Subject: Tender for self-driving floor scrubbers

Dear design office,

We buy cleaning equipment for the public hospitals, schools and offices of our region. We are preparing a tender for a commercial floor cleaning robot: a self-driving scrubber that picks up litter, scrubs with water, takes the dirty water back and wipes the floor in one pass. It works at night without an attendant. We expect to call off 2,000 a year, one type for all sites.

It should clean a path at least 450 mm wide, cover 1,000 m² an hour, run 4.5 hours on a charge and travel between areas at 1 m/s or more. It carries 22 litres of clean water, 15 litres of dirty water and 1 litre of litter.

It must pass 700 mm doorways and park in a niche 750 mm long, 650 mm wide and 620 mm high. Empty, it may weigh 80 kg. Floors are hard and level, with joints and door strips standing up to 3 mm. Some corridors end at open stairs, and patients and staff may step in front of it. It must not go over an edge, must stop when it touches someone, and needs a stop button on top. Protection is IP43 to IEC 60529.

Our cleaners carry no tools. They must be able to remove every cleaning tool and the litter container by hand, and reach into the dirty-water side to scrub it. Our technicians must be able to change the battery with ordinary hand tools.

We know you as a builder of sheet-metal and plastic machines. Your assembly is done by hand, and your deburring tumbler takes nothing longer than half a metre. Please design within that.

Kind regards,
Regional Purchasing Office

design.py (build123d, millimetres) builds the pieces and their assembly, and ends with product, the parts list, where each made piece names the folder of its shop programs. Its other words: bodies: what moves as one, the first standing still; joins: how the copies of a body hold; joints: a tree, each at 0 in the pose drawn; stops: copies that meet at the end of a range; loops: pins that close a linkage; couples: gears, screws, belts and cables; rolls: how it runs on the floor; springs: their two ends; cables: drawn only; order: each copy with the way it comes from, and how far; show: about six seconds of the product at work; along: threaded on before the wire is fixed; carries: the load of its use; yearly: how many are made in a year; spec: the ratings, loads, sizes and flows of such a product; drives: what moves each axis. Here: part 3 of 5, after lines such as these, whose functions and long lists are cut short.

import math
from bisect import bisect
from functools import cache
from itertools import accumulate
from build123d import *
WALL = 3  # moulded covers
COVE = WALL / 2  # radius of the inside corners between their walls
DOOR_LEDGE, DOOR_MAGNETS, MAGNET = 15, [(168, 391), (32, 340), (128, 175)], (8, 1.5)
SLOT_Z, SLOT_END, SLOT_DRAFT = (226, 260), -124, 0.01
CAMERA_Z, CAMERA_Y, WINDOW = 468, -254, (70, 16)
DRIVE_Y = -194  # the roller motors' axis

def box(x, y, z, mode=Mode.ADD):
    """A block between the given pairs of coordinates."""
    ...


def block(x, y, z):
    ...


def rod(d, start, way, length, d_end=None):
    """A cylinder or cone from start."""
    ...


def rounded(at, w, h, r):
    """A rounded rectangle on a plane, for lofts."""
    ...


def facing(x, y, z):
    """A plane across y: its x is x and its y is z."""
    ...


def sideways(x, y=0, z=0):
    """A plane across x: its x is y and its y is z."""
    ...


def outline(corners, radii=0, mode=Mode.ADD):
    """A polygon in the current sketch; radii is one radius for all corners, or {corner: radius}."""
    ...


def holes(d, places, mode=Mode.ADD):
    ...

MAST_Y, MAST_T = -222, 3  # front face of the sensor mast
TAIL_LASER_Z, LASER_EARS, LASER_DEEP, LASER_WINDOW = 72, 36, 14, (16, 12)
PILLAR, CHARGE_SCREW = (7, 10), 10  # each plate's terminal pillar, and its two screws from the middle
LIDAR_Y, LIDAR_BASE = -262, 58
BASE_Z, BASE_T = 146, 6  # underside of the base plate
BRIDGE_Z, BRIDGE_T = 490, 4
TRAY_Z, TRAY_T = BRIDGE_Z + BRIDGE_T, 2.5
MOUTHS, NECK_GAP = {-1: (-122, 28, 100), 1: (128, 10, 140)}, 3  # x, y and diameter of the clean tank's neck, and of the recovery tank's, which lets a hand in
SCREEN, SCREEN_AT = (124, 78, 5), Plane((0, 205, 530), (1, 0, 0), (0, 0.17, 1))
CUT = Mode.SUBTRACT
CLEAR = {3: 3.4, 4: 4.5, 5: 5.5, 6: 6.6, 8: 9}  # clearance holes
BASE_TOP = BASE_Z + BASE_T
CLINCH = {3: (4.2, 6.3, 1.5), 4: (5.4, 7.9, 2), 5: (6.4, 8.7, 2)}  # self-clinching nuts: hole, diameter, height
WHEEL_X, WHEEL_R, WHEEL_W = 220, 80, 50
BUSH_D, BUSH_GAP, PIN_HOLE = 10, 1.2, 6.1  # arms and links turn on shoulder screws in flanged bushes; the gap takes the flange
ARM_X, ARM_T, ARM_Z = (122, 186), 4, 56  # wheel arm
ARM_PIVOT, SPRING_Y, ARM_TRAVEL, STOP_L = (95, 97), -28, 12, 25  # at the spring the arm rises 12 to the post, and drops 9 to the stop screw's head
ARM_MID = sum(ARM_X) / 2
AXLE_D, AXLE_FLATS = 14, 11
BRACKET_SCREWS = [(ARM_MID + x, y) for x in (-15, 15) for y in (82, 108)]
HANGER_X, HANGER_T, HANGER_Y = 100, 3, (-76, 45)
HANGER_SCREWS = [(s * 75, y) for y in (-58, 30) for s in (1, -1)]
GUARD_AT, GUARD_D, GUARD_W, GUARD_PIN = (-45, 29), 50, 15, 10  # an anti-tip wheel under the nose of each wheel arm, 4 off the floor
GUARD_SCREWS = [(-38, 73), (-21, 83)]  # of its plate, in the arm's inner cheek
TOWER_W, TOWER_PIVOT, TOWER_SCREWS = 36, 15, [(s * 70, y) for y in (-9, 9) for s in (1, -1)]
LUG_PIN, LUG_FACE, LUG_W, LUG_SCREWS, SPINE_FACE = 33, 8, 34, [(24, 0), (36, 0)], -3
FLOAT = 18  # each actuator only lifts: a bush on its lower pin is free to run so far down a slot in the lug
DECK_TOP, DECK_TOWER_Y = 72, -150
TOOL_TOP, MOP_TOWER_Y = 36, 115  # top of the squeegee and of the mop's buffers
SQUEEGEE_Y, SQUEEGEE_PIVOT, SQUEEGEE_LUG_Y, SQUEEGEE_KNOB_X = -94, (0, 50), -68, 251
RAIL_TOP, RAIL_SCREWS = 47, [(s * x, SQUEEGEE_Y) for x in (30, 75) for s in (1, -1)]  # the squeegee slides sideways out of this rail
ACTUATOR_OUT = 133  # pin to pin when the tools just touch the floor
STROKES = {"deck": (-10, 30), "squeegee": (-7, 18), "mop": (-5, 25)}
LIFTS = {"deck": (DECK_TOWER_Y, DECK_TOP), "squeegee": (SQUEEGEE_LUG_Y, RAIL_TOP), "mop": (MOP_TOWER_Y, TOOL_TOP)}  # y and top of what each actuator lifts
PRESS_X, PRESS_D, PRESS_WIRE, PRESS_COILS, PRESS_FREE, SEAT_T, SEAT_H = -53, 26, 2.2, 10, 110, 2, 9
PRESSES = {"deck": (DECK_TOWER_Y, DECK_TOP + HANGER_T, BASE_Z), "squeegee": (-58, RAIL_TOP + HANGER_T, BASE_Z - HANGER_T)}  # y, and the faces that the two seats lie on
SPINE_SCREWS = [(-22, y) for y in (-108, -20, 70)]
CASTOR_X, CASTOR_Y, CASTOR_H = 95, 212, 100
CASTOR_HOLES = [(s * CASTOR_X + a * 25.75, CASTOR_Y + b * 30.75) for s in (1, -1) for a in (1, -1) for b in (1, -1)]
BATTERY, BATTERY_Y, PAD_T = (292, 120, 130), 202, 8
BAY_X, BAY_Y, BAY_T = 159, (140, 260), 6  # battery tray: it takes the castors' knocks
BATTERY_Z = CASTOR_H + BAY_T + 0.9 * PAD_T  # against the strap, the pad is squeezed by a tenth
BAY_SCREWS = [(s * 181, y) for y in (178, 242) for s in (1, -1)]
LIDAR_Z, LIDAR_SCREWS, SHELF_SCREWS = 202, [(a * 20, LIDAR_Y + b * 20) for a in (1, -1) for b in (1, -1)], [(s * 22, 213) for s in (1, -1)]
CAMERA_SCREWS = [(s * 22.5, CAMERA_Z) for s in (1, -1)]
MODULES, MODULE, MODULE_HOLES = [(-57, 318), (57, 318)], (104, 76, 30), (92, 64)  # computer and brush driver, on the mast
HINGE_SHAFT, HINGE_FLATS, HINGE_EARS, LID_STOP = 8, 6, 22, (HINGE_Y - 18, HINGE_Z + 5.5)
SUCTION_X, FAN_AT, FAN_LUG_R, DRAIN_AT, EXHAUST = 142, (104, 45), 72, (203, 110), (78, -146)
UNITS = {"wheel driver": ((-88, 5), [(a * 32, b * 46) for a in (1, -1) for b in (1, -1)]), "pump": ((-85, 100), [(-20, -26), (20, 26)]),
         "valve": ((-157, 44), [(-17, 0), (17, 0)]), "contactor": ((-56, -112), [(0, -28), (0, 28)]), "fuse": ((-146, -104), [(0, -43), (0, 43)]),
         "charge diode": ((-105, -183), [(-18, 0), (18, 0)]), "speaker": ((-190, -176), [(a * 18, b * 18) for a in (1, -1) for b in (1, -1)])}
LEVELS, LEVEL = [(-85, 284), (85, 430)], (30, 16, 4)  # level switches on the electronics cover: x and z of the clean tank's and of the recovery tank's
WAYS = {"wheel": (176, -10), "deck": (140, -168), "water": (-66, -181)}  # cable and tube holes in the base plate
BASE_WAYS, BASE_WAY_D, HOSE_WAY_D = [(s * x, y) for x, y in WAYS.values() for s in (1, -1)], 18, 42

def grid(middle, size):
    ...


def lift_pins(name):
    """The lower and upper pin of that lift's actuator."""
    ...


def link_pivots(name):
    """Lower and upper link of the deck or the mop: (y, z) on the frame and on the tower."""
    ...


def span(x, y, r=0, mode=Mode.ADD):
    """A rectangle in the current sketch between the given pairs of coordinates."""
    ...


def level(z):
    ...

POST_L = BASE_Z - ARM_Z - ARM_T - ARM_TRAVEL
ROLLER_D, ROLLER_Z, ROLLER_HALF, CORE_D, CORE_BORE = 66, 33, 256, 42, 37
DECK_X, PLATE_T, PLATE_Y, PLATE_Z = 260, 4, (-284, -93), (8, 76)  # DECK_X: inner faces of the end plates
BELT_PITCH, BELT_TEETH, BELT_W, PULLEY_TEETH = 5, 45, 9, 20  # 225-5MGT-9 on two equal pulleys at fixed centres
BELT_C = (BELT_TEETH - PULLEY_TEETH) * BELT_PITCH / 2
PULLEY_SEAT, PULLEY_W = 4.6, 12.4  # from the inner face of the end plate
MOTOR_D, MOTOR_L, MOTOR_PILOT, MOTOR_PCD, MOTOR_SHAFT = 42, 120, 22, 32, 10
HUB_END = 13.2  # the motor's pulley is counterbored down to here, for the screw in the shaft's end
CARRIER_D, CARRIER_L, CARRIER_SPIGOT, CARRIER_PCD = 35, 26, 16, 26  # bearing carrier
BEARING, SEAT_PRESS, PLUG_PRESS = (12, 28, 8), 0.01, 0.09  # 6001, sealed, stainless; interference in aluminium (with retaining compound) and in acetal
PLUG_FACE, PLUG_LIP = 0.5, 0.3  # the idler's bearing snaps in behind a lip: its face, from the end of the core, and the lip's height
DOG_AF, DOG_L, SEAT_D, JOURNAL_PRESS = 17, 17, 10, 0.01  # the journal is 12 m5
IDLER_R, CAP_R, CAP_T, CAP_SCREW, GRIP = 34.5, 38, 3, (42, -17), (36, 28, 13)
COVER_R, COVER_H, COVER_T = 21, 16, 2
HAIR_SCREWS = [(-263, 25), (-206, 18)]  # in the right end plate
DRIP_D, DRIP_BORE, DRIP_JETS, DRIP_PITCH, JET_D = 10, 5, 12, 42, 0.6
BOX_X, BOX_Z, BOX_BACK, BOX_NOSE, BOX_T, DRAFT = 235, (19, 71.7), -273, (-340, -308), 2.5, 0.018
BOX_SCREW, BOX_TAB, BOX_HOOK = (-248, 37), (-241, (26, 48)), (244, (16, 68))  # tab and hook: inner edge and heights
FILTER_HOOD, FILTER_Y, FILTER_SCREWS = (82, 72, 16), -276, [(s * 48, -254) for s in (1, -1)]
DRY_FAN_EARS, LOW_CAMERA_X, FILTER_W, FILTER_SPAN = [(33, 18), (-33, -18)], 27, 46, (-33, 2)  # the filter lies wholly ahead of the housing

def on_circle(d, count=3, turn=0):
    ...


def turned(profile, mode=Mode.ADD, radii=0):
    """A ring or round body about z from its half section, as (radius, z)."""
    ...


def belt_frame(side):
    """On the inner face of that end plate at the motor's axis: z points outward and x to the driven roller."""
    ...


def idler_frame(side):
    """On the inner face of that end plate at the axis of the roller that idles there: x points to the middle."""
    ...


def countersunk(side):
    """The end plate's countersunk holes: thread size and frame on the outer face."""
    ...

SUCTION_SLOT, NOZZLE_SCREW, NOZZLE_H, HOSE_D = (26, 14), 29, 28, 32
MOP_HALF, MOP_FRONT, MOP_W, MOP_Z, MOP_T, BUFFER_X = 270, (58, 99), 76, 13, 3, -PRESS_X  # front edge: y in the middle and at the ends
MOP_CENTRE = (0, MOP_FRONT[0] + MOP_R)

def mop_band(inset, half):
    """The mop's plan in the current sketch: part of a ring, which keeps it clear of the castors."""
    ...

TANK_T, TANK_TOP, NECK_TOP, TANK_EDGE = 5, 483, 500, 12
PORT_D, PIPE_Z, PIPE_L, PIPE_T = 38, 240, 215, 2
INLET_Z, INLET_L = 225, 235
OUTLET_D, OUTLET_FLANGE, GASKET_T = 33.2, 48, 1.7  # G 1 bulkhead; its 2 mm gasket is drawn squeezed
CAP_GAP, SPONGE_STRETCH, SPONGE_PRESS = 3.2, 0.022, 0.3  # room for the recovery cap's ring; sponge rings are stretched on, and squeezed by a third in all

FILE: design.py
def make_tank_cap():
    """Rigid, against the suction; its ring seals in the neck. z = 0 lies on the neck."""
    neck = MOUTHS[1][2] / 2
    r = neck - TANK_T - CAP_GAP
    with BuildPart() as cap:
        turned([(0, -14), (r - 1.1, -14), (r - 0.1, -13), (r + 0.15, 0), (neck + 1, 0), (neck + 0.9, WALL), (r - WALL + 0.2, WALL), (r - WALL - 0.1, WALL - 14), (0, WALL - 14)], radii={3: COVE, 6: COVE + WALL, 7: COVE})
        add(Solid.make_loft([rounded(level(WALL - 14), 60, 2.2, 0.8), rounded(level(8), 56, 1.6, 0.6)]))  # grip
    return cap.part


def sponge_ring(seat, gap, low, high):
    """Fills a gap round a seat of that diameter."""
    return ring(seat * (1 - SPONGE_STRETCH), seat + 2 * (gap + SPONGE_PRESS), low, high)


def make_cap_seal():
    return sponge_ring(MOUTHS[1][2] - 2 * (TANK_T + CAP_GAP), CAP_GAP, -10, -2)


def make_neck_seal(side):
    """Between that neck and the top tray."""
    return sponge_ring(MOUTHS[side][2], NECK_GAP, TRAY_Z - 2, NECK_TOP - 1)


def make_vented_cap():
    """A rubber bung, squeezed by 10 to 24 %, which lets air into the clean tank as the pump empties it. z = 0 lies on the neck."""
    r = MOUTHS[-1][2] / 2 - TANK_T
    with BuildPart() as cap:
        turned([(0, -14), (r - 2, -14), (r + 0.35, -10), (r + 0.8, 0), (r + 6, 0), (r + 6, 3), (r - 2.6, 3), (r - 3, -9.5), (r - 4, -11), (0, -11)])
        add(Solid.make_loft([rounded(level(-11), 60, 4, 1.5), rounded(level(10), 56, 3, 1.2)]))  # grip
        add(rod(2, (0, 15, -12), (0, 0, 1), 2, 2.2), mode=CUT)
        add(rod(2, (0, 15, -12), (0, 0, -1), 3, 2.3), mode=CUT)
    return cap.part


def make_stand_pipe():
    return ring(HOSE_D - 2 * PIPE_T, HOSE_D, 0, PIPE_L)


def make_inlet_pipe():
    return ring(HOSE_D - 2 * PIPE_T, HOSE_D, 0, INLET_L)


SPACER_D, SPACER_BORE, SPACER_L = 18, 15, ARM_X[1] - ARM_X[0] - 2 * ARM_T


def make_axle_spacer():
    with BuildPart() as spacer:
        turned([(SPACER_BORE / 2, 0), (SPACER_D / 2, 0), (SPACER_D / 2, SPACER_L), (SPACER_BORE / 2, SPACER_L)])
    return spacer.part


# ---------------------------------------------------------------- standard parts
HEADS = {"ISO4762": {6: (10, 6), 4: (7, 4)}, "ISO7380": {3: (5.7, 1.65), 4: (7.6, 2.2), 5: (9.5, 2.75), 6: (10.5, 3.3), 8: (14, 4.4)},
         "ISO10642": {3: (6.72, 1.86), 4: (8.96, 2.48)}, "TAPPING": {2.9: (5.5, 2.4), 4.2: (8, 3.5)}}
PIVOT_D, PIVOT_L, PIVOT_THREAD = 8, 6, 11


def hexagon(across, z, height, mode=Mode.ADD):
    with BuildSketch(level(z)) as section:
        RegularPolygon(across / 2, 6, major_radius=False)
    extrude(section.sketch, amount=height, mode=mode)


def ring(inner, outer, low, high):
    """A plain ring about z, as a piece."""
    with BuildPart() as piece:
        turned([(inner / 2, low), (outer / 2, low), (outer / 2, high), (inner / 2, high)])
    return piece.part


def make_screw(kind, d, length):
    head, k = HEADS[kind][d]
    r, key = head / 2, 0.62 * d
    with BuildPart() as screw:
        if kind == "ISO10642":
            turned([(0, -length), (d / 2, -length), (d / 2, -k), (r, 0), (0, 0)])
        else:
            crown = [(r, k - 0.4), (r - 0.4, k)] if kind == "ISO4762" else [(r, k / 4), (0.8 * r, 0.7 * k), (0.55 * r, k)]
            turned([(0, -length), (d / 2, -length), (d / 2, 0), (r, 0), *crown, (0, k)])
        hexagon(key, 0 if kind == "ISO10642" else k, -0.65 * k, CUT)
    return screw.part


def make_set_screw(d, length):
    with BuildPart() as screw:
        turned([(0, -length), (0.38 * d, -length), (d / 2, 0.12 * d - length), (d / 2, 0), (0, 0)])
        hexagon(d / 2, 0, -2, CUT)
    return screw.part


def make_nut(d, across, height, collar=0):
    with BuildPart() as nut:
        hexagon(across, 0, height)
        if collar:
            add(rod(0.94 * across, (0, 0, height), (0, 0, 1), collar, 0.8 * across))
        add(rod(d, (0, 0, 0), (0, 0, 1), height + collar), mode=CUT)
    return nut.part


def make_clinch_nut(d):
    shank, body, height = CLINCH[d]
    with BuildPart() as nut:
        turned([(d / 2, -0.9), (shank / 2, -0.9), (shank / 2, 0), (body / 2, 0), (body / 2, height), (d / 2, height)])
    return nut.part


def make_hinge_barrel():
    """z = 0 seats on the inner face of the bridge's lug."""
    with BuildPart() as barrel:
        with BuildSketch():
            SlotCenterToCenter(HINGE_EARS, 8)
            holes(CLEAR[3], [(s * HINGE_EARS / 2, 0) for s in (1, -1)], CUT)
        extrude(amount=-2)
        add(rod(14, (0, 0, 0), (0, 0, -1), 22))
        add(rod(HINGE_SHAFT + 2.04, (0, 0, 0), (0, 0, -1), 20), mode=CUT)
    return barrel.part


def make_hinge_shaft():
    r, shoulder = HINGE_SHAFT / 2, BRIDGE_T + 0.7
    with BuildPart() as shaft:
        turned([(0, -20), (r + 1, -20), (r + 1, shoulder), (r, shoulder), (r, shoulder + 4.5), (r - 0.5, shoulder + 5), (0, shoulder + 5)])
        for s in (1, -1):
            box((-6, 6), (s * HINGE_FLATS / 2, s * 6), (shoulder, 20), CUT)
    return shaft.part


def make_shoulder_screw(length, d=PIVOT_D):
    """z = 0: the end of its shoulder."""
    r, core, head, end = d / 2 - 0.02, d / 2 - 1, 0.75 * d + 0.5, PIVOT_D - d - PIVOT_THREAD
    with BuildPart() as screw:
        turned([(0, end), (core, end), (core, -2.6), (core - 0.7, -2.6), (core - 0.7, 0), (r, 0), (r, length), (head, length), (head, length + 5), (head - 0.5, length + 5.5), (0, length + 5.5)])
        hexagon(d / 2, length + 5.5, -3.3, CUT)
    return screw.part


def make_guard_wheel():
    r = GUARD_D / 2
    with BuildPart() as wheel:
        with BuildSketch(Plane.XZ):
            span((GUARD_PIN / 2 + 0.1, r), (0, GUARD_W), {1: 4, 2: 4})
            for z in (0, GUARD_W):
                span((9, r - 7), (z - 4, z + 4), mode=CUT)
        revolve(axis=Axis.Z)
    return wheel.part


def make_terminal_pillar():
    """z = 0 seats on the charging plate; the screw in its top takes the lead's ring lug."""
    d, h = PILLAR
    with BuildPart() as pillar:
        turned([(0, -6), (2, -6), (2, 0), (d / 2, 0), (d / 2, h), (2, h), (2, h + 0.8), (d / 2, h + 0.8), (d / 2, h + 3), (0, h + 3)])
        hexagon(3, h + 3, -1.6, CUT)
    return pillar.part


def make_flanged_bush():
    r = PIVOT_D / 2 + 0.02
    with BuildPart() as bush:
        turned([(r, -4.5), (BUSH_D / 2 - 0.3, -4.5), (BUSH_D / 2, -3.7), (BUSH_D / 2, 0), (7.5, 0), (7.5, 1), (r, 1)])
    return bush.part


def make_thumb_screw(d, length, head, disc, collar=0):
    with BuildPart() as screw:
        add(rod(d, (0, 0, 0), (0, 0, -1), length))
        if collar:
            add(rod(2 * d, (0, 0, 0), (0, 0, 1), collar))
        with BuildSketch(level(collar)):
            Circle(head / 2)
            holes(1, on_circle(head, 16), CUT)
        extrude(amount=disc)
    return screw.part


def make_bearing_ring(size, outer):
    bore, outside, width = size
    race = bore + 0.32 * (outside - bore)
    return ring(race + 0.1, outside, 0, width) if outer else ring(bore, race, 0, width)


def make_rubber_buffer(size, d, stud=0):
    with BuildPart() as buffer:
        add(rod(size, (0, 0, 0), (0, 0, 1), size))
        add(rod(d, (0, 0, size), (0, 0, -1), d), mode=CUT)
        if stud:
            add(rod(d, (0, 0, 0), (0, 0, -1), stud))
        else:
            add(rod(d, (0, 0, 0), (0, 0, 1), d), mode=CUT)
    return buffer.part


def make_hose_barb():
    with BuildPart() as barb:
        hexagon(8, 0, 4)
        turned([(0, -4.5), (2.5, -4.5), (2.5, 4), (2, 4), (2, 9), (2.4, 9), (2, 13), (2.4, 13), (1.8, 18), (0, 18)])
        add(rod(2.5, (0, 0, -5), (0, 0, 1), 25), mode=CUT)
    return barb.part


def make_grommet(bore, hole, wall):
    with BuildPart() as grommet:
        r, lip = hole / 2, hole / 2 + 2.5
        turned([(bore / 2, -2), (lip, -2), (lip, 0), (r, 0), (r, wall), (r + 1.5, wall), (r - 1, wall + 3), (bore / 2, wall + 3)])
    return grommet.part


# ---------------------------------------------------------------- belt drives and rollers
BELT_BACK, BELT_LAND, BELT_TOOTH = 1.3, 0.57, [(0.58, 1.9), (1.07, 1.6), (1.44, 0.97), (1.8, 0)]
PITCH_R, BELT_WRAP = PULLEY_TEETH * BELT_PITCH / (2 * math.pi), PULLEY_TEETH * BELT_PITCH / 2
PULLEY_FLAT = SEAT_D / 2 - 1
# Turn of the motor's and of the roller's pulley at which its grooves take the belt's teeth
PULLEY_TURNS = [math.degrees((2 * BELT_C + BELT_WRAP - BELT_PITCH / 2) / PITCH_R) - 90, math.degrees((BELT_C - BELT_PITCH / 2) / PITCH_R) + 90]


def on_belt(s, h):
    """The point so far round the loop from the top of the motor's pulley, and h outside the pitch line."""
    r = PITCH_R + h
    if s >= BELT_C + BELT_WRAP:
        x, y = on_belt(s - BELT_C - BELT_WRAP, h)
        return BELT_C - x, -y
    turn = max(s - BELT_C, 0) / PITCH_R
    return min(s, BELT_C) + r * math.sin(turn), r * math.cos(turn)


def make_timing_belt():
    half = [(u, -BELT_LAND - depth) for u, depth in BELT_TOOTH]
    teeth = [on_belt((k + 0.5) * BELT_PITCH + u, h) for k in range(BELT_TEETH) for u, h in [(-u, h) for u, h in half[::-1]] + half]
    with BuildPart() as belt:
        with BuildSketch():
            with Locations((BELT_C / 2, 0)):
                SlotCenterToCenter(BELT_C, 2 * (PITCH_R + BELT_BACK))
            outline(teeth, mode=CUT)
        extrude(amount=BELT_W / 2, both=True)
    return belt.part

def make_pulley(flanged):
    """The roller's has no flanges, so that the motor's slides on with the belt round it."""
    r = PITCH_R - BELT_LAND
    with BuildPart() as pulley:
        with BuildSketch():
            Circle(r)
            with PolarLocations(r, PULLEY_TEETH):
                outline([(0.3, 1.75), (-2.16, 1.5), (-2.16, -1.5), (0.3, -1.75)], {1: 1.3, 2: 1.3}, CUT)
        extrude(amount=PULLEY_W)
        if flanged:
            add([rod(35, (0, 0, z), (0, 0, 1), 1.2) for z in (0, PULLEY_W - 1.2)])
            add(rod(14, (0, 0, HUB_END - PULLEY_SEAT), (0, 0, 1), PULLEY_W), mode=CUT)
        else:
            add(rod(3, (0, 0, PULLEY_W / 2), (0, 1, 0), 20), mode=CUT)
        with BuildSketch():  # the flat carries the torque; the screw only keeps the pulley on
            Circle(SEAT_D / 2 + 0.01)
            span((-6, 6), (PULLEY_FLAT + 0.02, 7), mode=CUT)
        extrude(amount=PULLEY_W, mode=CUT)
    return pulley.part


def make_roller_motor():
    r = MOTOR_D / 2
    with BuildPart() as case:
        turned([(0, -MOTOR_L), (r - 2, -MOTOR_L), (r, 2 - MOTOR_L), (r, -104), (r - 0.6, -104), (r - 0.6, -40), (r, -40), (r, 0), (MOTOR_PILOT / 2, 0), (MOTOR_PILOT / 2, 2), (MOTOR_SHAFT / 2 + 0.03, 2), (MOTOR_SHAFT / 2 + 0.03, -40), (15.5, -40), (15.5, -102), (0, -102)])
        add([rod(3, (x, y, 0), (0, 0, -1), 8) for x, y in on_circle(MOTOR_PCD, 3, 60)], mode=CUT)
    return case.part


def make_roller_rotor():
    r = MOTOR_SHAFT / 2
    with BuildPart() as rotor:
        turned([(0, -101.8), (15, -101.8), (15, -40.2), (r, -40.2), (r, HUB_END - 0.2), (2, HUB_END - 0.2), (2, HUB_END - 10), (0, HUB_END - 10)])
        box((-6, 6), (PULLEY_FLAT, 6), (PULLEY_SEAT, 20), CUT)
    return rotor.part


def roller_core():
    """In the frame of the roller's shaft, from the dog to the idler's plug."""
    near, far, dog, r = ROLLER_HALF - DECK_X, -ROLLER_HALF - DECK_X, -CARRIER_L - 1, CORE_BORE / 2
    turned([(r, near), (CORE_D / 2, near), (CORE_D / 2, far), (r, far), (r, dog - DOG_L - 3), (0, dog - DOG_L - 3), (0, dog), (r, dog)])
    hexagon(DOG_AF + 0.2, dog, -DOG_L - 0.6, CUT)  # the roller has this end float
    return near - 3, far + 3


def make_sweeping_roller():
    """Four helical rows of tufts."""
    with BuildPart() as roller:
        near, far = roller_core()
        stations = range(far + 1, near, 6)
        ways = [(z, Vector(*p).normalized()) for z in stations for p in on_circle(2, 4, z * 0.53)]
        add([rod(3.4, way * (CORE_D / 2 - 1) + Vector(0, 0, z), way, (ROLLER_D - CORE_D) / 2 + 0.9) for z, way in ways])
    return roller.part


def make_scrub_roller():
    """Six helical rows of bristles."""
    with BuildPart() as roller:
        near, far = roller_core()
        with BuildSketch(level(far), mode=Mode.PRIVATE) as rows:
            with PolarLocations(0, 6):
                Rectangle(ROLLER_D + 2, 7)
            Circle(ROLLER_D / 2, mode=Mode.INTERSECT)
            Circle(CORE_D / 2 + 1)
            Circle(CORE_D / 2 - 1, mode=CUT)
        add(Solid.extrude_linear_with_rotation(rows.face().moved(Pos(0, 0, far - rows.face().center().Z)), (0, 0, 0), (0, 0, near - far), 90))
    return roller.part


def make_mop_pad():
    """A microfibre sleeve, which slides onto the holder."""
    with BuildPart() as pad:
        with BuildSketch():
            mop_band(-3, MOP_HALF)
        extrude(amount=MOP_Z + MOP_T + 3)
        fillet([e for e in pad.edges() if e.length > MOP_HALF], 5)
        for inset, z, height in ((0, MOP_Z, MOP_T), (8, MOP_Z, 10)):
            with BuildSketch(level(z)):
                mop_band(inset, MOP_HALF + 1)
            extrude(amount=height, mode=CUT)
        with BuildSketch(level(MOP_Z)):  # furrow for the screw heads
            holes(2 * (MOP_CENTRE[1] - MOP_TOWER_Y + 8), [MOP_CENTRE])
            holes(2 * (MOP_CENTRE[1] - MOP_TOWER_Y - 6), [MOP_CENTRE], CUT)
        extrude(amount=-3.5, mode=CUT)
    return pad.part


# ---------------------------------------------------------------- hub motor: z = 0 seats on the wheel arm, z points outward
HUB_BEARING, HUB_BEARING_Z, STATOR_Z, STATOR_SLOTS, AXLE_END = (17, 35, 10), (11, 44), (23, 43), 18, -78


def make_wheel_axle():
    with BuildPart() as axle:
        turned([(0, AXLE_END), (AXLE_D / 2, AXLE_END), (AXLE_D / 2, 0), (11, 0), (11, 8), (8.5, 8), (8.5, 54), (0, 54)])
        for s in (1, -1):
            box((s * AXLE_FLATS / 2, s * 9), (-9, 9), (AXLE_END, 0), CUT)
    return axle.part


@cache
def make_wheel_stator():
    with BuildPart() as stator:
        with BuildSketch(level(STATOR_Z[0])):
            Circle(38)
            with PolarLocations(45, STATOR_SLOTS):
                Rectangle(22, 6)
            with PolarLocations(57, STATOR_SLOTS):
                Rectangle(2.6, 16)
            Circle(58.4, mode=Mode.INTERSECT)
            holes(HUB_BEARING[0], [(0, 0)], CUT)
            holes(15, on_circle(46, 6), CUT)
        extrude(amount=STATOR_Z[1] - STATOR_Z[0])
    return stator.part


def make_wheel_windings():
    low, high = STATOR_Z
    with BuildPart() as coils:
        with BuildSketch(level(low - 3.5)):
            with PolarLocations(47, STATOR_SLOTS):
                Rectangle(15, 12.6)
        extrude(amount=high - low + 7)
        turned([(35, low - 3.5), (41, low - 3.5), (41, low), (35, low)])  # the links between the coils
        add(make_wheel_stator(), mode=CUT)
    return coils.part


def make_wheel_magnets():
    with BuildPart() as magnets:
        with BuildSketch(level(STATOR_Z[0])):
            Circle(63)
            Circle(59, mode=CUT)
            with PolarLocations(59, 20):
                Rectangle(6, 2, mode=CUT)
        extrude(amount=STATOR_Z[1] - STATOR_Z[0])
    return magnets.part


def make_wheel_rim():
    seat = HUB_BEARING[1] / 2
    with BuildPart() as rim:
        turned([(14, 9), (21, 9), (23, 11), (68, 11), (68, 57), (63, 57), (63, 15), (22, 15), (22, 21), (seat, 21), (seat, 11), (14, 11)])
    return rim.part


def make_wheel_cover():
    seat = HUB_BEARING[1] / 2
    with BuildPart() as cover:
        turned([(0, 57), (52, 57), (52, 58), (63, 58), (63, 53), (22, 53), (22, 44), (seat, 44), (seat, 54.5), (0, 54.5)])
        for x, y in on_circle(116, 6, 20):  # the heads of its screws
            add(rod(7, (x, y, 58), (0, 0, -1), 2.5), mode=CUT)
            add(rod(5.5, (x, y, 55.5), (0, 0, 1), 2))
    return cover.part


def make_wheel_tyre():
    low = WHEEL_X - WHEEL_W / 2 - ARM_X[1]
    with BuildPart() as tyre:
        with BuildSketch(Plane.XZ):
            span((68, WHEEL_R), (low, low + WHEEL_W), {1: 6, 2: 6})
            for z in (17, 33):  # wet-grip grooves
                span((WHEEL_R - 2, WHEEL_R), (low + z - 1.5, low + z + 1.5), mode=CUT)
        revolve(axis=Axis.Z)
    return tyre.part


# ---------------------------------------------------------------- castor: z = 0 seats on the tray, and the wheel trails at -x
CASTOR_D, CASTOR_W, CASTOR_TRAIL, CASTOR_PLATE = 75, 25, 24, (77, 67, 2.5)
CASTOR_AXLE = Plane((-CASTOR_TRAIL, 0, CASTOR_D / 2 - CASTOR_H), (1, 0, 0), (0, 1, 0))


def make_castor_plate():
    t = CASTOR_PLATE[2]
    with BuildPart() as plate:
        with BuildSketch(level(-t)):
            RectangleRounded(*CASTOR_PLATE[:2], 6)
            holes(8.2, grid((0, 0), (61.5, 51.5)), CUT)
        extrude(amount=t)
        turned([(0, -t), (18, -t), (23, -6.9), (5, -6.9), (5, -14.2), (7.4, -14.2), (4.8, -16.6), (0, -16.6)])  # upper race and king pin
    return plate.part


def make_castor_fork():
    with BuildPart() as fork:
        with BuildSketch(Plane.YZ):
            span((-18.5, 18.5), (-90, -11.5), {2: 6, 3: 6})
            span((-16, 16), (-91, -14), {2: 3.5, 3: 3.5}, CUT)
        extrude(amount=60, both=True)
        with BuildSketch(Plane.XZ):
            outline([(25, -11.5), (-25, -11.5), (-CASTOR_TRAIL - 12, -70), (5 - CASTOR_TRAIL, -76), (25, -20.5)], {2: 8, 3: 8})
        extrude(amount=30, both=True, mode=Mode.INTERSECT)
        turned([(0, -11.5), (25, -11.5), (23, -7), (0, -7)])  # lower race
        add(rod(10.2, (0, 0, 0), (0, 0, -1), 20), mode=CUT)
        add(CASTOR_AXLE * rod(8, (0, 0, -24), (0, 0, 1), 48))
        for s in (1, -1):
            with BuildSketch(CASTOR_AXLE.offset(s * 18.5)):
                RegularPolygon(6.4, 6, major_radius=False)
            extrude(amount=s * 5)
    return fork.part


def make_castor_wheel():
    """About its own axle."""
    r, w = CASTOR_D / 2, CASTOR_W / 2
    with BuildPart() as wheel:
        with BuildSketch(Plane.XZ):
            outline([(x, s * z) for s in (1, -1) for x, z in [(4.1, 15.8), (9, 15.8), (9, 5), (25, 5), (25, w), (r, w)][::s]], {5: 4, 6: 4})
        revolve(axis=Axis.Z)
    return wheel.part


# ---------------------------------------------------------------- lift actuator
EYE_T, ROD_END, ACTUATOR_TUBE, ROD_D, ROD_L = 5.5, 12.5, 89, 14, 68


def actuator_eye(way, thick, bore):
    with BuildSketch(sideways(-thick / 2)) as eye:
        Circle(8)
        span((-8, 8), (0, way * 13))
        Circle(bore / 2, mode=CUT)
    extrude(eye.sketch, amount=thick)


def make_actuator_case(name):
    """About its upper pin; the motor lies beside the tube."""
    top, (down, lift) = ROD_L - ACTUATOR_OUT, STROKES[name]
    with BuildPart() as case:
        actuator_eye(-1, EYE_T, PIVOT_D + 0.06)
        with BuildSketch(level(-12)):
            span((-14, 46), (-15.5, 15.5), 14)
        extrude(amount=-26)
        add([rod(24, (0, 0, -38), (0, 0, -1), ACTUATOR_TUBE - 38), rod(30, (30, 0, -38), (0, 0, -1), 55)])
        add([rod(ROD_D + 0.1, (0, 0, top), (0, 0, -1), 30), rod(18.2, (0, 0, top - 8 + down), (0, 0, 1), 8 + lift - down)], mode=CUT)
    return case.part


def make_actuator_rod():
    """About its lower pin, which screws into it; the nut at its top ends the stroke."""
    with BuildPart() as piston:
        actuator_eye(1, ROD_END, 6)
        turned([(0, 12), (ROD_D / 2, 12), (ROD_D / 2, ROD_L - 8), (9, ROD_L - 8), (9, ROD_L), (0, ROD_L)])
    return piston.part


# ---------------------------------------------------------------- fans and plumbing
FAN_Z, FAN_LUG_T, FAN_OUTLET = BASE_TOP + 15, 2.5, (EXHAUST[0] - FAN_AT[0], -75, 40)  # the outlet's mouth, from the fan's lugs
DRAIN_D, DRAIN_DROP, OUTLET_L = 25, 48, 13
FLOAT_CUFF = (HOSE_D - 0.8, 36, 15)  # the float valve's rubber socket: bore, outside and length


def impeller(d, low, high, shaft_d, shaft_end):
    with BuildPart() as wheel:
        turned([(0, shaft_end), (shaft_d / 2, shaft_end), (shaft_d / 2, low), (d / 2, low), (d / 2, low + 2), (0, low + 5)])
        with BuildSketch(level(low + 1)):
            with PolarLocations(d / 3, 9):
                Rectangle(d / 3.1, 1.5, rotation=35)
        extrude(amount=high - low - 1)
    return wheel.part


def make_vacuum_fan():
    """z = 0: the underside of its three lugs."""
    mouth, r = PIPE_Z - FAN_Z - 1, HOSE_D / 2
    with BuildPart() as case:
        turned([(0, -12), (40, -12), (42, -10), (42, 20), (62, 20), (65, 23), (65, 57), (62, 60), (r + 6, 62), (r, 62), (r, mouth), (0, mouth)])
        with BuildSketch():
            with PolarLocations(FAN_LUG_R - 20, 3, 90):
                SlotCenterToCenter(40, 16)
            holes(CLEAR[4], on_circle(2 * FAN_LUG_R, 3, 90), CUT)
        extrude(amount=FAN_LUG_T)
        add(rod(HOSE_D, FAN_OUTLET, (0, 1, 0), 40))
        add([rod(122, (0, 0, 24), (0, 0, 1), 32), rod(HOSE_D - 5, (0, 0, 50), (0, 0, 1), 30), rod(HOSE_D - 5, FAN_OUTLET, (0, 1, 0), 45), rod(8.1, (0, 0, -8), (0, 0, 1), 33)], mode=CUT)
        for at in (Plane((0, 0, mouth - 3)), Plane(FAN_OUTLET, (1, 0, 0), (0, 1, 0))):  # finger guards
            with BuildSketch(at):
                with GridLocations(9, 0, 2, 1):
                    Rectangle(1.5, HOSE_D - 4)
            extrude(amount=3)
    return case.part


def make_vacuum_impeller():
    return impeller(112, 26, 52, 8, -7.9)


def make_dust_fan():
    with BuildPart() as case:
        turned([(0, 0), (33, 0), (33, 24), (31, 26), (0, 26)])
        box((-33, -9), (0, 40), (2, 24))
        with BuildSketch():
            SlotCenterToCenter(2 * math.hypot(*DRY_FAN_EARS[0]), 9, rotation=math.degrees(math.atan2(*DRY_FAN_EARS[0][::-1])))
            holes(3.2, DRY_FAN_EARS, CUT)
        extrude(amount=2)
        add([rod(62, (0, 0, 2), (0, 0, 1), 18), rod(38, (0, 0, 0), (0, 0, 1), 3), block((-31, -11), (0, 40), (4, 20)), rod(4.1, (0, 0, 19), (0, 0, 1), 6)], mode=CUT)
    return case.part


def make_dust_impeller():
    """It hangs from the top of its case: z = 0 is there, and z points down."""
    return impeller(54, 6.5, 22, 4, 1.1)


def knee(outside, bore, points):
    """A pipe through three points, with a round bend at the second."""
    a, b, c = map(Vector, points)
    ways = [(b - a).normalized(), (c - b).normalized()]
    path = Wire([Edge.make_line(a, b - ways[0] * outside * 0.6), Edge.make_tangent_arc(b - ways[0] * outside * 0.6, ways[0], b + ways[1] * outside * 0.6), Edge.make_line(b + ways[1] * outside * 0.6, c)])
    with BuildSketch(Plane(a, z_dir=ways[0])) as section:
        Circle(outside / 2)
        Circle(bore / 2, mode=CUT)
    sweep(section.sketch, path)


def make_silencer():
    """z = 0: the mouth of the fan's outlet. Its spout leads the damp air down through the base plate."""
    r, reach = HOSE_D / 2, FAN_AT[1] + FAN_OUTLET[1] - EXHAUST[1]
    with BuildPart() as can:
        turned([(r - 0.04, -8), (r + 3, -8), (r + 3, 2), (25, 6), (25, 92), (20, 96), (r - 4, 96), (r - 4, 0), (r - 0.04, 0)])
        knee(HOSE_D - 4, HOSE_D - 8, [(0, 0, 96), (0, 0, reach), (0, BASE_TOP + 2 - FAN_Z - FAN_OUTLET[2], reach)])
    return can.part


def make_float_valve():
    """On the air pipe; the ball in its cage shuts the inlet when the tank is full."""
    r, cage, (_, socket, deep) = HOSE_D / 2, 41, FLOAT_CUFF
    with BuildPart() as valve:
        with BuildSketch():
            with Locations((cage / 2, 0)):
                SlotCenterToCenter(cage, socket + 4)
        extrude(amount=18)
        add([rod(socket + 4, (0, 0, 0), (0, 0, -1), deep), rod(38, (cage, 0, 0), (0, 0, -1), 60)])
        add([rod(socket, (0, 0, 0), (0, 0, -1), deep), rod(2 * r - 4, (0, 0, 0), (0, 0, 1), 15), block((0, cage), (-12, 12), (3, 15)), rod(24, (cage, 0, -3), (0, 0, 1), 18), rod(34, (cage, 0, -2), (0, 0, -1), 56)], mode=CUT)
        add([block((cage - 20, cage + 20), (-4, 4), (-52, -8)), block((cage - 4, cage + 4), (-20, 20), (-52, -8))], mode=CUT)
        with Locations((cage, 0, -42.5)):
            Sphere(16)
    return valve.part


def make_float_cuff():
    bore, outside, deep = FLOAT_CUFF
    return ring(bore, outside, -deep, 0)


def make_tank_outlet():
    """Goes in from inside the tank; z = 0 is the tank's underside."""
    r, seat, flange = OUTLET_D / 2, TANK_T + GASKET_T, OUTLET_FLANGE / 2
    with BuildPart() as outlet:
        turned([(12, -OUTLET_L), (r, -OUTLET_L), (r, 1), (PORT_D / 2 - 0.2, 1), (PORT_D / 2 - 0.2, seat), (flange, seat), (flange, seat + 3), (12, seat + 3)])
    return outlet.part


def make_drain_valve():
    """Its socket screws onto the outlet and clamps the tank's floor; z = 0 is the tank's underside."""
    r, deep = OUTLET_D / 2, -OUTLET_L - 2
    with BuildPart() as valve:
        turned([(10, deep), (r, deep), (r, 0), (22, 0), (22, deep), (19, deep - 2), (19, -31), (DRAIN_D / 2, -33), (10, -33)])
        knee(DRAIN_D, 20, [(0, 0, -32), (0, 0, -DRAIN_DROP), (0, 40, -DRAIN_DROP)])
        add(rod(22, (0, 0, -19), (0, 0, -1), 10))  # the ball, shut
        add([rod(10, (18, 0, -24), (1, 0, 0), 8), block((24, 29), (-34, 8), (-29, -19))])  # lever
    return valve.part


def make_drain_hose():
    """Stowed short behind the left door; it pulls out to 400 mm."""
    r = DRAIN_D / 2
    with BuildPart() as hose:
        turned([(r - 0.7, 0), (r + 2, 0), *((r + 2 + k % 2, 18 + 2 * k) for k in range(33)), (r + 2, 95), (r - 0.7, 95)])
    return hose.part


def make_strainer():
    r = HOSE_D / 2
    with BuildPart() as strainer:
        turned([(0, 30), (r - 2, 30), (r - 2, 8), (r, 8), (r, -2), (19, -2), (19, -22), (3.5, -26), (3.5, -38), (2, -38), (2, -20), (r - 4, -18), (r - 4, 28), (0, 28)])
        add([block((-20, 20), (y - 0.5, y + 0.5), (9, 26)) for y in range(-8, 9, 4)], mode=CUT)
    return strainer.part


def foot(size, places):
    """The flange that a unit is screwed down by."""
    with BuildSketch() as flange:
        RectangleRounded(*size, 3)
        holes(CLEAR[4], places, CUT)
    extrude(flange.sketch, amount=2)


def make_pump():
    with BuildPart() as pump:
        foot((52, 64), UNITS["pump"][1])
        box((-20, 20), (-14, 14), (2, 12))
        add([rod(32, (-10, 0, 22), (1, 0, 0), 52), block((-42, -10), (-19, 19), (3, 41))])
        add([rod(7, (-42, y, 22), (-1, 0, 0), 10) for y in (-10, 10)])
    return pump.part


def make_water_valve():
    with BuildPart() as valve:
        foot((44, 20), UNITS["valve"][1])
        box((-10, 10), (-11, 11), (2, 28))
        add([rod(24, (0, 0, 28), (0, 0, 1), 26), rod(7, (0, -20, 22), (0, 1, 0), 9), rod(7, (0, 11, 22), (0, 1, 0), 9)])
    return valve.part


# ---------------------------------------------------------------- electrics and sensors
def finned(w, deep, h):
    box((-w / 2, w / 2), (-deep / 2, deep / 2), (2, h))
    add([block((x - 2, x + 2), (-deep / 2, deep / 2), (h - 6, h)) for x in range(8 - w // 16 * 8, w // 2 - 4, 8)], mode=CUT)


def make_wheel_driver():
    with BuildPart() as driver:
        foot((76, 104), UNITS["wheel driver"][1])
        finned(76, 80, 34)
        box((-38, 38), (-36, 36), (0, 1.8), CUT)
    return driver.part


def make_module():
    with BuildPart() as module:
        foot(MODULE[:2], grid((0, 0), MODULE_HOLES))
        finned(MODULE[0] - 24, MODULE[1], MODULE[2])
    return module.part


def make_contactor():
    with BuildPart() as contactor:
        foot((40, 68), UNITS["contactor"][1])
        add([rod(40, (0, 0, 2), (0, 0, 1), 48), block((-17, 17), (-8, 8), (50, 58))])  # the cover over its studs
    return contactor.part


def make_fuse_holder():
    with BuildPart() as holder:
        foot((50, 96), UNITS["fuse"][1])
        box((-25, 25), (-38, 38), (2, 34))
    return holder.part


def make_charge_diode():
    with BuildPart() as diode:
        foot((46, 18), UNITS["charge diode"][1])
        box((-13, 13), (-9, 9), (2, 16))
    return diode.part


def make_level_switch():
    with BuildPart() as switch:
        with BuildSketch():
            RectangleRounded(*LEVEL[:2], 3)
        extrude(amount=LEVEL[2])
    return switch.part


def make_speaker():
    with BuildPart() as speaker:
        foot((45, 45), UNITS["speaker"][1])
        turned([(0, 2), (20, 2), (12, 10), (14, 10), (14, 20), (0, 20)])
        add(rod(34, (0, 0, 0), (0, 0, 1), 7, 14), mode=CUT)
    return speaker.part


def make_battery():
    with BuildPart() as pack:
        Box(*BATTERY, align=(Align.CENTER, Align.CENTER, Align.MIN))
        fillet(pack.edges(), 4)
        box((-BATTERY[0] / 2, 8 - BATTERY[0] / 2), (20, 48), (95, 115), CUT)  # socket for power and CAN, toward the right door
    return pack.part


def make_lidar_base():
    with BuildPart() as base:
        with BuildSketch():
            RectangleRounded(LIDAR_BASE - 2, LIDAR_BASE - 2, 8)
        extrude(amount=SLOT_Z[0] - LIDAR_Z)
        add([rod(3, (x, y - LIDAR_Y, 0), (0, 0, 1), 6) for x, y in LIDAR_SCREWS], mode=CUT)
        add(rod(16.1, (0, 0, 10), (0, 0, 1), 20), mode=CUT)
    return base.part


def make_lidar_head():
    top = SLOT_Z[0] - LIDAR_Z
    with BuildPart() as head:
        turned([(0, 10.1), (8, 10.1), (8, top + 0.3), (26, top + 0.3), (25.5, top + 4), (20, top + 27), (18, top + 29), (0, top + 29)])
        add([rod(8, (x, 16, top + 20), (0, 1, 0), 10) for x in (-6, 6)], mode=CUT)  # sender and receiver
    return head.part


def make_depth_camera():
    """z = 0 seats on the mast."""
    face = MAST_Y - CAMERA_Y - 1
    with BuildPart() as camera:
        with BuildSketch():
            RectangleRounded(76, 22, 6)
        extrude(amount=face - WALL)
        with BuildSketch():
            RectangleRounded(*WINDOW, 7.5)
        extrude(amount=face)
        add([rod(3, (x, 0, 0), (0, 0, 1), 6) for x, _ in CAMERA_SCREWS], mode=CUT)
        add([rod(11, (x, 0, face - 2), (0, 0, 1), 2) for x in (-25, 0, 25)], mode=CUT)
    return camera.part


def make_camera_lens():
    with BuildPart() as lens:
        turned([(0, 0), (5.5, 0), (5.5, 0.8), (3, 1.5), (0, 1.7)])
    return lens.part


def make_floor_camera():
    """z = 0 seats on the filter hood."""
    with BuildPart() as camera:
        with BuildSketch():
            RectangleRounded(66, 12, 2)
            holes(3.2, [(s * LOW_CAMERA_X, 0) for s in (1, -1)], CUT)
        extrude(amount=11)
        add([rod(6.5, (x, 0, 11), (0, 0, -1), 1.5) for x in (-14, 0, 14)], mode=CUT)
    return camera.part


def make_line_laser(tilt=0):
    """It looks along -z from the face of its ears, or so far down from there."""
    with BuildPart() as laser:
        with BuildSketch():
            SlotCenterToCenter(LASER_EARS, 8)
            Rectangle(24, 10, mode=CUT)
            holes(CLEAR[3], [(s * LASER_EARS / 2, 0) for s in (1, -1)], CUT)
        extrude(amount=2)
        add(Rot(-tilt, 0, 0) * block((-13, 13), (-11, 11), (0, LASER_DEEP)))
        add(Rot(-tilt, 0, 0) * rod(9, (0, -3, 0), (0, 0, 1), 1.5), mode=CUT)
    return laser.part


def make_sonar():
    with BuildPart() as sonar:
        turned([(0, 0.6), (11.7, 0.6), (12.5, 0), (12.5, -12), (0, -12)])
    return sonar.part


def make_screen():
    with BuildPart() as screen:
        with BuildSketch():
            RectangleRounded(*SCREEN[:2], 5)
        extrude(amount=SCREEN[2])
    return screen.part


def make_button(mushroom):
    """For a 22 mm hole; z = 0 seats on the panel."""
    head = [(9, 4), (9, 8), (20, 8), (20, 13), (15, 16), (0, 17)] if mushroom else [(10, 4), (10, 5), (0, 5.5)]
    with BuildPart() as button:
        turned([(0, -27), (10, -27), (10, -14), (11, -14), (11, 0), (14.5, 0), (14.5, 3), *head])
    return button.part


def make_filter():
    """With the dust box off, it pulls down out of the hood."""
    h, (front, back) = FILTER_HOOD[2] - BOX_T + 1, FILTER_SPAN  # the hood squeezes its 3 mm foam rim by a third
    with BuildPart() as cartridge:
        box((-FILTER_W / 2, FILTER_W / 2), FILTER_SPAN, (0, h))
        add([block((x - 0.8, x + 0.8), (front + 3, back - 3), (2, h) if k % 2 else (0, h - 2)) for k, x in enumerate(range(-18, 19, 3))], mode=CUT)  # pleats
    return cartridge.part


def make_magnet():
    return ring(0, MAGNET[0], 0, MAGNET[1])


# ---------------------------------------------------------------- putting it together
# Every machine screw without a lock nut, and the axle nuts, get medium threadlocker; the thumb screws get none.
AT, BODIES, JOINS, JOINTS, LOOPS, STOPS = {}, {"frame": []}, [], [], [], []
UP, DOWN, FORE, AFT, HERE = (0, 0, 1), (0, 0, -1), (0, -1, 0), (0, 1, 0), Location()
SIDES = {1: "left", -1: "right"}
ROLLERS = {1: "scrub", -1: "sweeping"}  # by the side that drives it
LID_OPEN, ARM_DROOP, ARM_BUMP = 90, -3.9, 5.1
ACTUATORS = {"deck": "Actuator", "squeegee": "Squeegee actuator", "mop": "Mop actuator"}


def fit(piece, *places, on="frame"):
    """Notes where copies of a piece stand and what carries them, and gives their names."""
    row = AT.setdefault(piece, [])
    names = [f"{piece}-{len(row) + k + 1}" for k in range(len(places or [HERE]))]
    row += [p.location if isinstance(p, Plane) else p for p in places or [HERE]]
    BODIES.setdefault(on, []).extend(names)
    return names


def copies(name, piece):
    return [place * piece for place in AT[name]]


def aim(point, way):
    return Plane(origin=point, z_dir=way).location


def way_of(place):
    return [round(v, 4) for v in Plane(place).z_dir]


def put(names, way=None, travel=60):
    return {"put": names} if way is None else {"put": names, "from": list(way), "travel": travel}


def group(name, steps, way=None, travel=60, path=None):
    """Built on the bench, then brought in as one."""
    return [{"group": name, "steps": steps}, {"put": ["@" + name], "path": path} if path else put(["@" + name], way, travel)]


def screws(name, way, points, on="frame", travel=25, aside=None):
    """Screws or nuts that come in against way; aside is their way to there, where it isn't free."""
    names = fit(name, *(aim(p, way) for p in points), on=on)
    return {"put": names, "path": [[v * travel for v in way], *map(list, aside)]} if aside else put(names, way, travel)


def at_z(points, z):
    return [(x, y, z) for x, y in points]


def at_y(points, y):
    return [(x, y, z) for x, z in points]


def joined(names, others, how):
    JOINS.extend([name, other, how] for name in names for other in others)
    return names


def hinge(name, on, moves, at, axis=(-1, 0, 0), **more):
    JOINTS.append({"name": name, "type": "hinge", "on": on, "moves": moves, "at": list(at), "axis": list(axis), **more})


def bush(holder, at, way, on="frame"):
    """Pressed into the holder; its flange seats at that point and looks that way."""
    return put(joined(fit("Flanged bush", aim(at, (way, 0, 0)), on=on), holder, "press"), (way, 0, 0), 8)


def pivot(seat, way, sheet, on="frame", screw_from=None, nut_travel=10):
    """A shoulder screw that seats on a sheet, and its nut behind the sheet."""
    return [screws("Pivot screw", (way, 0, 0), [seat], on, 18, screw_from), screws("Lock nut M6", (-way, 0, 0), [(seat[0] - way * sheet, *seat[1:])], on, nut_travel)]


def clinch(d, way, points, sheet, on="frame"):
    """Self-clinching nuts, pressed into that face of the sheet which looks that way."""
    return put(joined(fit(f"Clinch nut M{d}", *(aim(p, way) for p in points), on=on), sheet, "press"), way, 6)


def lug(name, sheet):
    """The sheet that the actuator of that lift pulls at, with its lug and its spring's seat."""
    y, z = LIFTS[name]
    places, seats = [(a, y + b) for a, b in LUG_SCREWS], [(PRESS_X, PRESSES[name][0])] if name in PRESSES else []
    steps = [put(sheet), clinch(5, DOWN, at_z(places + seats, z), sheet, name), put(fit("Lift lug", Pos(0, y, z + HANGER_T), on=name), UP, 20), screws("Screw M5x8", UP, at_z(places, z + 2 * HANGER_T), name)]
    for seat in at_z(seats, z + HANGER_T):
        steps += [put(fit("Spring seat", Pos(seat), on=name), UP, 20), screws("Screw M5x8", UP, at_z(seats, seat[2] + SEAT_T), name)]
    return steps


def press(name):
    """The spring that presses that tool on, and its seat under the base plate."""
    y, low, high = PRESSES[name]
    return [put(fit("Spring seat", aim((PRESS_X, y, high), DOWN)), DOWN, 20), screws("Screw M5x8" if high == BASE_Z else "Screw M5x10", DOWN, [(PRESS_X, y, high - SEAT_T)]),
            put(fit(f"{name.capitalize()} spring", Pos(PRESS_X, y, low + SEAT_T), on=name), DOWN, 90)]


def lower_pin(name):
    """Its bush runs in the lug's slot: the actuator lifts by the slot's upper end, and the floor moves the lowered tool along it."""
    low, slider, out = lift_pins(name)[0], f"{name} slider", (1, 0, 0)
    hinge(slider, f"{name} rod", slider, (LUG_FACE, low.Y, low.Z))
    JOINTS.append({"name": f"{name} float", "type": "slide", "on": slider, "moves": name, "at": [LUG_FACE, low.Y, low.Z], "axis": list(UP), "range": [0, FLOAT], "holds_by": "load"})
    aside = [(0, -250, 0)] if name == "deck" else None
    runner = screws("Flanged bush", out, [(LUG_FACE + HANGER_T, low.Y, low.Z)], slider, 50, aside)
    STOPS.extend({"joint": f"{name} float", "at": at, "between": [*runner["put"], *(copy for copy in BODIES[name] if copy.startswith("Lift lug"))]} for at in (0, FLOAT))
    return [runner, screws("Pivot screw", out, [(ROD_END / 2, low.Y, low.Z)], f"{name} rod", 55, aside)]


def actuator(name):
    low, high = lift_pins(name)
    hinge(f"{name} actuator", "frame", f"{name} actuator", high)
    JOINTS.append({"name": f"{name} lift", "type": "slide", "on": f"{name} actuator", "moves": f"{name} rod", "at": list(low), "axis": list(UP), "range": list(STROKES[name]),
                   "after": {f"{name} float": 0}})  # it lifts once the tool hangs by the slot's upper end
    case, piston = fit(f"{ACTUATORS[name]} case", Pos(high), on=f"{name} actuator"), fit(f"{ACTUATORS[name]} rod", Pos(low), on=f"{name} rod")
    return [put(case + piston, DOWN, 200), *pivot((SPINE_FACE, high.Y, high.Z), 1, HANGER_T)]


def guard_wheel(s, arm):
    """On the arm, it takes the load off the tyre as it touches, so that no brake can pull the robot further over."""
    name, out, inward, seat = f"{SIDES[s]} guard wheel", (s, 0, 0), (-s, 0, 0), (s * ARM_X[0], *GUARD_AT)
    hinge(name, arm, name, seat, (1, 0, 0))
    bench = [put(fit("Guard plate", Pos(s * (ARM_X[0] - ARM_T / 2), 0), on=arm)), put(fit("Guard wheel", aim(seat, out) * Pos(0, 0, 0.5), on=name), out, 20),
             screws("Guard screw", out, [seat], arm, 35), screws("Lock nut M8", inward, [(s * (ARM_X[0] - ARM_T), *GUARD_AT)], arm, 12)]
    return [*group(name, bench, inward, 30), screws("Button screw M6x8", inward, [(s * (ARM_X[0] - ARM_T), *p) for p in GUARD_SCREWS], arm)]


def links(name):
    """Four parallel links between the hanger and the tower of the deck or the mop."""
    steps, x = [], HANGER_X + BUSH_GAP
    for s, side in SIDES.items():
        for row, (fixed, moving) in zip(("upper", "lower"), link_pivots(name)[::-1]):
            body = f"{name} {side} {row} link"
            along = Vector(0, *moving) - Vector(0, *fixed)
            link = fit("Lift link", Plane((s * x, *fixed), along, (s, 0, 0)), on=body)
            steps += group(body, [put(link), *(bush(link, (s * x, *p), -s, body) for p in (fixed, moving))], *((DOWN, 120) if name == "mop" else ((s, 0, 0), 10)))
            steps += pivot((s * HANGER_X, *fixed), s, HANGER_T, nut_travel=16) + pivot((s * HANGER_X, *moving), s, HANGER_T, name, nut_travel=16)
            hinge(body, "frame", body, (s * x, *fixed))
            LOOPS.append({"between": [body, name], "at": [s * x, *moving], "axis": [1, 0, 0]})
    return steps


def chassis():
    hanger = fit("Lift hanger")
    base = fit("Base plate")
    steps = [put(base), put(joined(fit("Base grommet", *(aim(p, DOWN) for p in at_z(BASE_WAYS, BASE_TOP))), base, "snap"), UP, 15),
             *group("hanger", [put(hanger), *(bush(hanger, (s * (HANGER_X - HANGER_T), *SQUEEGEE_PIVOT), -s) for s in SIDES)], DOWN),
             screws("Screw M6x10", DOWN, at_z(HANGER_SCREWS, BASE_Z - HANGER_T))]
    for s, side in SIDES.items():
        bracket, inner = fit("Wheel bracket", Pos(s * ARM_MID, 0)), (ARM_X[1] - ARM_X[0]) / 2 + BUSH_GAP
        steps += group(f"{side} bracket", [put(bracket), *(bush(bracket, (s * ARM_MID + k * inner, *ARM_PIVOT), -k) for k in SIDES)], DOWN)
        steps.append(screws("Screw M6x10", DOWN, [(s * x, y, BASE_Z - ARM_T) for x, y in BRACKET_SCREWS]))
    posts = [(s * ARM_MID, SPRING_Y) for s in SIDES]
    return [*steps, put(fit("Spring post", *(Pos(*p, BASE_Z - POST_L) for p in posts)), DOWN), screws("Screw M6x16", UP, at_z(posts, BASE_TOP)),
            put(fit("Lift spine"), UP), screws("Screw M5x8", UP, at_z(SPINE_SCREWS, BASE_TOP + HANGER_T)), *(step for name in LIFTS for step in actuator(name))]

def battery_bay():
    """Comes up from below into the finished robot, and is changed the same way."""
    bay = [put(fit("Battery tray"))]
    for s, side in SIDES.items():
        at, fork, wheel = Location((s * CASTOR_X, CASTOR_Y, CASTOR_H), -90), f"{side} castor", f"{side} castor wheel"
        bay.append(put(fit("Castor plate", at) + fit("Castor fork", at, on=fork) + fit("Castor wheel", at * CASTOR_AXLE.location, on=wheel), DOWN))
        hinge(fork, "frame", fork, at.position, UP)
        hinge(wheel, fork, wheel, (s * CASTOR_X, CASTOR_Y + CASTOR_TRAIL, CASTOR_D / 2), (1, 0, 0))
    bay += [screws("Screw M8x20", UP, at_z(CASTOR_HOLES, CASTOR_H + BAY_T)), *(screws("Lock nut M8", DOWN, at_z(CASTOR_HOLES[k::2], CASTOR_H - CASTOR_PLATE[2]), travel=13, aside=[(0, y, 0)]) for k, y in enumerate((80, -80))),
            put(fit("Battery pad"), UP), put(fit("Battery", Pos(0, BATTERY_Y, BATTERY_Z)), UP)]
    return [*group("battery bay", bay, DOWN, 250), screws("Cap screw M6x12", DOWN, at_z(BAY_SCREWS, BASE_Z - BAY_T))]


def roller_drive(s):
    """One end plate with the bearings, shaft, motor and belt of the roller that it drives."""
    roller, motor, out, at = f"{ROLLERS[s]} roller", f"{ROLLERS[s]} motor", (s, 0, 0), belt_frame(s)
    axis = at * Pos(BELT_C, 0)
    spun = [at * Rot(0, 0, PULLEY_TURNS[0]), axis * Rot(0, 0, PULLEY_TURNS[1])]
    carrier, shaft = fit("Bearing carrier", axis, on="deck"), fit("Roller shaft", spun[1], on=roller)
    bench = [put(carrier)]
    for z in (BEARING[2] - CARRIER_L, -CARRIER_L):
        rings = joined(fit("Bearing outer ring", axis * Pos(0, 0, z), on="deck"), carrier, "press") + joined(fit("Bearing inner ring", axis * Pos(0, 0, z), on=roller), shaft, "press")
        bench.append(put(rings, (-s, 0, 0), 25))
    rotor = fit(f"{motor.capitalize()} rotor", spun[0], on=motor)
    plate = fit(f"{SIDES[s].capitalize()} end plate", on="deck")
    nuts = [clinch(4, (-s, 0, 0), [(idler_frame(s) * Pos(*CAP_SCREW)).position], plate, "deck"), *([clinch(4, AFT, at_y([BOX_SCREW], PLATE_Y[0] - PLATE_T), plate, "deck")] if s < 0 else [])]
    belt = [put(fit("Motor pulley", spun[0] * Pos(0, 0, PULLEY_SEAT), on=motor)), {"put": fit("Timing belt", at * Pos(0, 0, PULLEY_SEAT + PULLEY_W / 2), on="deck"), "in_place": "wound"}]
    guard = [put(fit("Hair guard", on="deck"), (-s, 0, 0), 20), screws("Screw M4x8", out, [(s * (DECK_X + PLATE_T), *p) for p in HAIR_SCREWS], "deck")] if s < 0 else []
    steps = [put(plate), *nuts, *guard, *group(f"{roller} bearings", [*bench, put(shaft, (-s, 0, 0))], (-s, 0, 0), 30),
             put(fit(motor.capitalize(), at, on="deck") + rotor, (-s, 0, 0), 30), screws("Countersunk screw M3x10", out, [p.position for d, p in countersunk(s) if d == 3], "deck"),
             put(fit("Roller pulley", spun[1] * Pos(0, 0, PULLEY_SEAT), on=roller), out, 20),
             screws("Set screw M3x5", way_of(spun[1] * Rot(-90, 0, 0)), [(spun[1] * Pos(0, PULLEY_FLAT + 5, PULLEY_SEAT + PULLEY_W / 2)).position], roller, 15),
             *group(f"{roller} belt", belt, out, 20), screws("Pulley washer", out, [(at * Pos(0, 0, HUB_END)).position], motor), screws("Screw M4x8", out, [(at * Pos(0, 0, HUB_END + 1)).position], motor)]
    hinge(roller, "deck", roller, axis.position, (1, 0, 0))
    hinge(motor, "deck", motor, at.position, (1, 0, 0))
    return [*group(f"{SIDES[s]} deck end", steps, out, 150),
            screws("Countersunk screw M4x16", out, [p.position for d, p in countersunk(s) if d == 4], "deck"),
            screws("Screw M6x12", out, [(s * (DECK_X + PLATE_T), DRIVE_Y, ROLLER_Z)], "deck"),
            put(fit("Belt cover", at * Pos(0, 0, PLATE_T), on="deck"), out, 25), screws("Screw M4x20", out, [(at * Pos(BELT_C / 2, 0, PLATE_T + COVER_H)).position], "deck")]


def roller(s):
    """Slides in through the other end plate; the cap and one thumb screw keep it there."""
    name, out, end = f"{ROLLERS[s]} roller", (-s, 0, 0), idler_frame(-s)
    brush = fit(name.capitalize(), belt_frame(s) * Pos(BELT_C, 0) * Rot(0, 0, PULLEY_TURNS[1]), on=name)
    plug, seat = joined(fit("Idler plug", end * Pos(0, 0, ROLLER_HALF - DECK_X), on=name), brush, "press"), end * Pos(0, 0, ROLLER_HALF + PLUG_FACE - DECK_X - BEARING[2])
    rings = joined(fit("Bearing outer ring", seat, on=name), plug, "snap") + fit("Bearing inner ring", seat, on="deck")
    return [*group(name, [put(brush), put(plug, out, 20), put(rings, out, 15)], out, 530), put(fit("Idler cap", end * Pos(0, 0, PLATE_T), on="deck"), out, 25),
            screws("Thumb screw M4", out, [(end * Pos(*CAP_SCREW, PLATE_T + CAP_T)).position], "deck")]


def deck():
    w, deep, h = FILTER_HOOD
    hood, fan, nose = Pos(0, FILTER_Y, DECK_TOP), Pos(0, FILTER_Y, DECK_TOP + h), facing(0, FILTER_Y - deep / 2, DECK_TOP + h / 2)
    air = [put(fit("Filter hood", hood, on="deck")), put(fit("Dust fan", fan, on="deck") + fit("Dust fan impeller", fan * Pos(0, 0, 26) * Rot(180, 0, 0), on="dust fan"), UP, 20),
           screws("Tapping screw 2.9x9.5", UP, [(x, FILTER_Y + y, DECK_TOP + h + 2) for x, y in DRY_FAN_EARS], "deck"), put(fit("Floor camera", nose, on="deck"), FORE, 20),
           screws("Tapping screw 2.9x19", FORE, [(s * LOW_CAMERA_X, nose.origin.Y - 11, nose.origin.Z) for s in SIDES], "deck")]
    hinge("dust fan", "deck", "dust fan", fan.position, UP)
    bench = [put(fit("Deck housing", on="deck")), put(fit("Drip bar", Pos(0, DRIVE_Y, ROLLER_Z), on="deck"), DOWN, 30),
             screws("Hose barb", UP, [(WAYS["water"][0], DRIVE_Y, ROLLER_Z + DRIP_D / 2)], "deck", 30), *roller_drive(1), *roller_drive(-1),
             *group("deck tower", lug("deck", fit("Lift tower", Pos(0, DECK_TOWER_Y, DECK_TOP), on="deck")), UP), screws("Screw M4x8", UP, [(x, DECK_TOWER_Y + y, DECK_TOP + HANGER_T) for x, y in TOWER_SCREWS], "deck"),
             *group("dry air", air, UP), screws("Screw M3x6", UP, at_z(FILTER_SCREWS, DECK_TOP + BOX_T), "deck")]
    return [*press("deck"), *group("deck", bench, DOWN, 130), *lower_pin("deck"), *links("deck")]


def tool_lifts():
    LOOPS.append({"between": ["frame", "squeegee"], "at": [0, *SQUEEGEE_PIVOT], "axis": [1, 0, 0]})
    on, nozzle = "squeegee", [(SUCTION_X + s * NOZZLE_SCREW, SQUEEGEE_Y) for s in SIDES]
    arm = [*lug(on, fit("Squeegee arm", on=on)), put(fit("Squeegee rail", Pos(0, SQUEEGEE_Y, TOOL_TOP), on=on), DOWN, 20), screws("Screw M5x8", UP, at_z(RAIL_SCREWS, RAIL_TOP + HANGER_T), on),
           put(fit("Suction nozzle", Pos(SUCTION_X, SQUEEGEE_Y, RAIL_TOP), on=on), UP, 20), screws("Screw M4x8", UP, at_z(nozzle, RAIL_TOP + 3), on)]
    steps = [*press(on), *group("squeegee arm", arm, DOWN, 80)]
    for s in SIDES:
        steps += pivot((s * (HANGER_X - HANGER_T - BUSH_GAP), *SQUEEGEE_PIVOT), s, HANGER_T, "squeegee")
    mounts = [(s * BUFFER_X, MOP_TOWER_Y) for s in SIDES]
    tower = [*lug("mop", fit("Lift tower", Pos(0, MOP_TOWER_Y, TOOL_TOP), on="mop")), put(fit("Mop buffer", *(Pos(*p, MOP_Z + MOP_T) for p in mounts), on="mop"), DOWN, 20),
             screws("Screw M6x8", UP, at_z(mounts, TOOL_TOP + HANGER_T), "mop")]
    return [*steps, *lower_pin("squeegee"), *group("mop tower", tower, DOWN, 90), *lower_pin("mop"), *links("mop")]
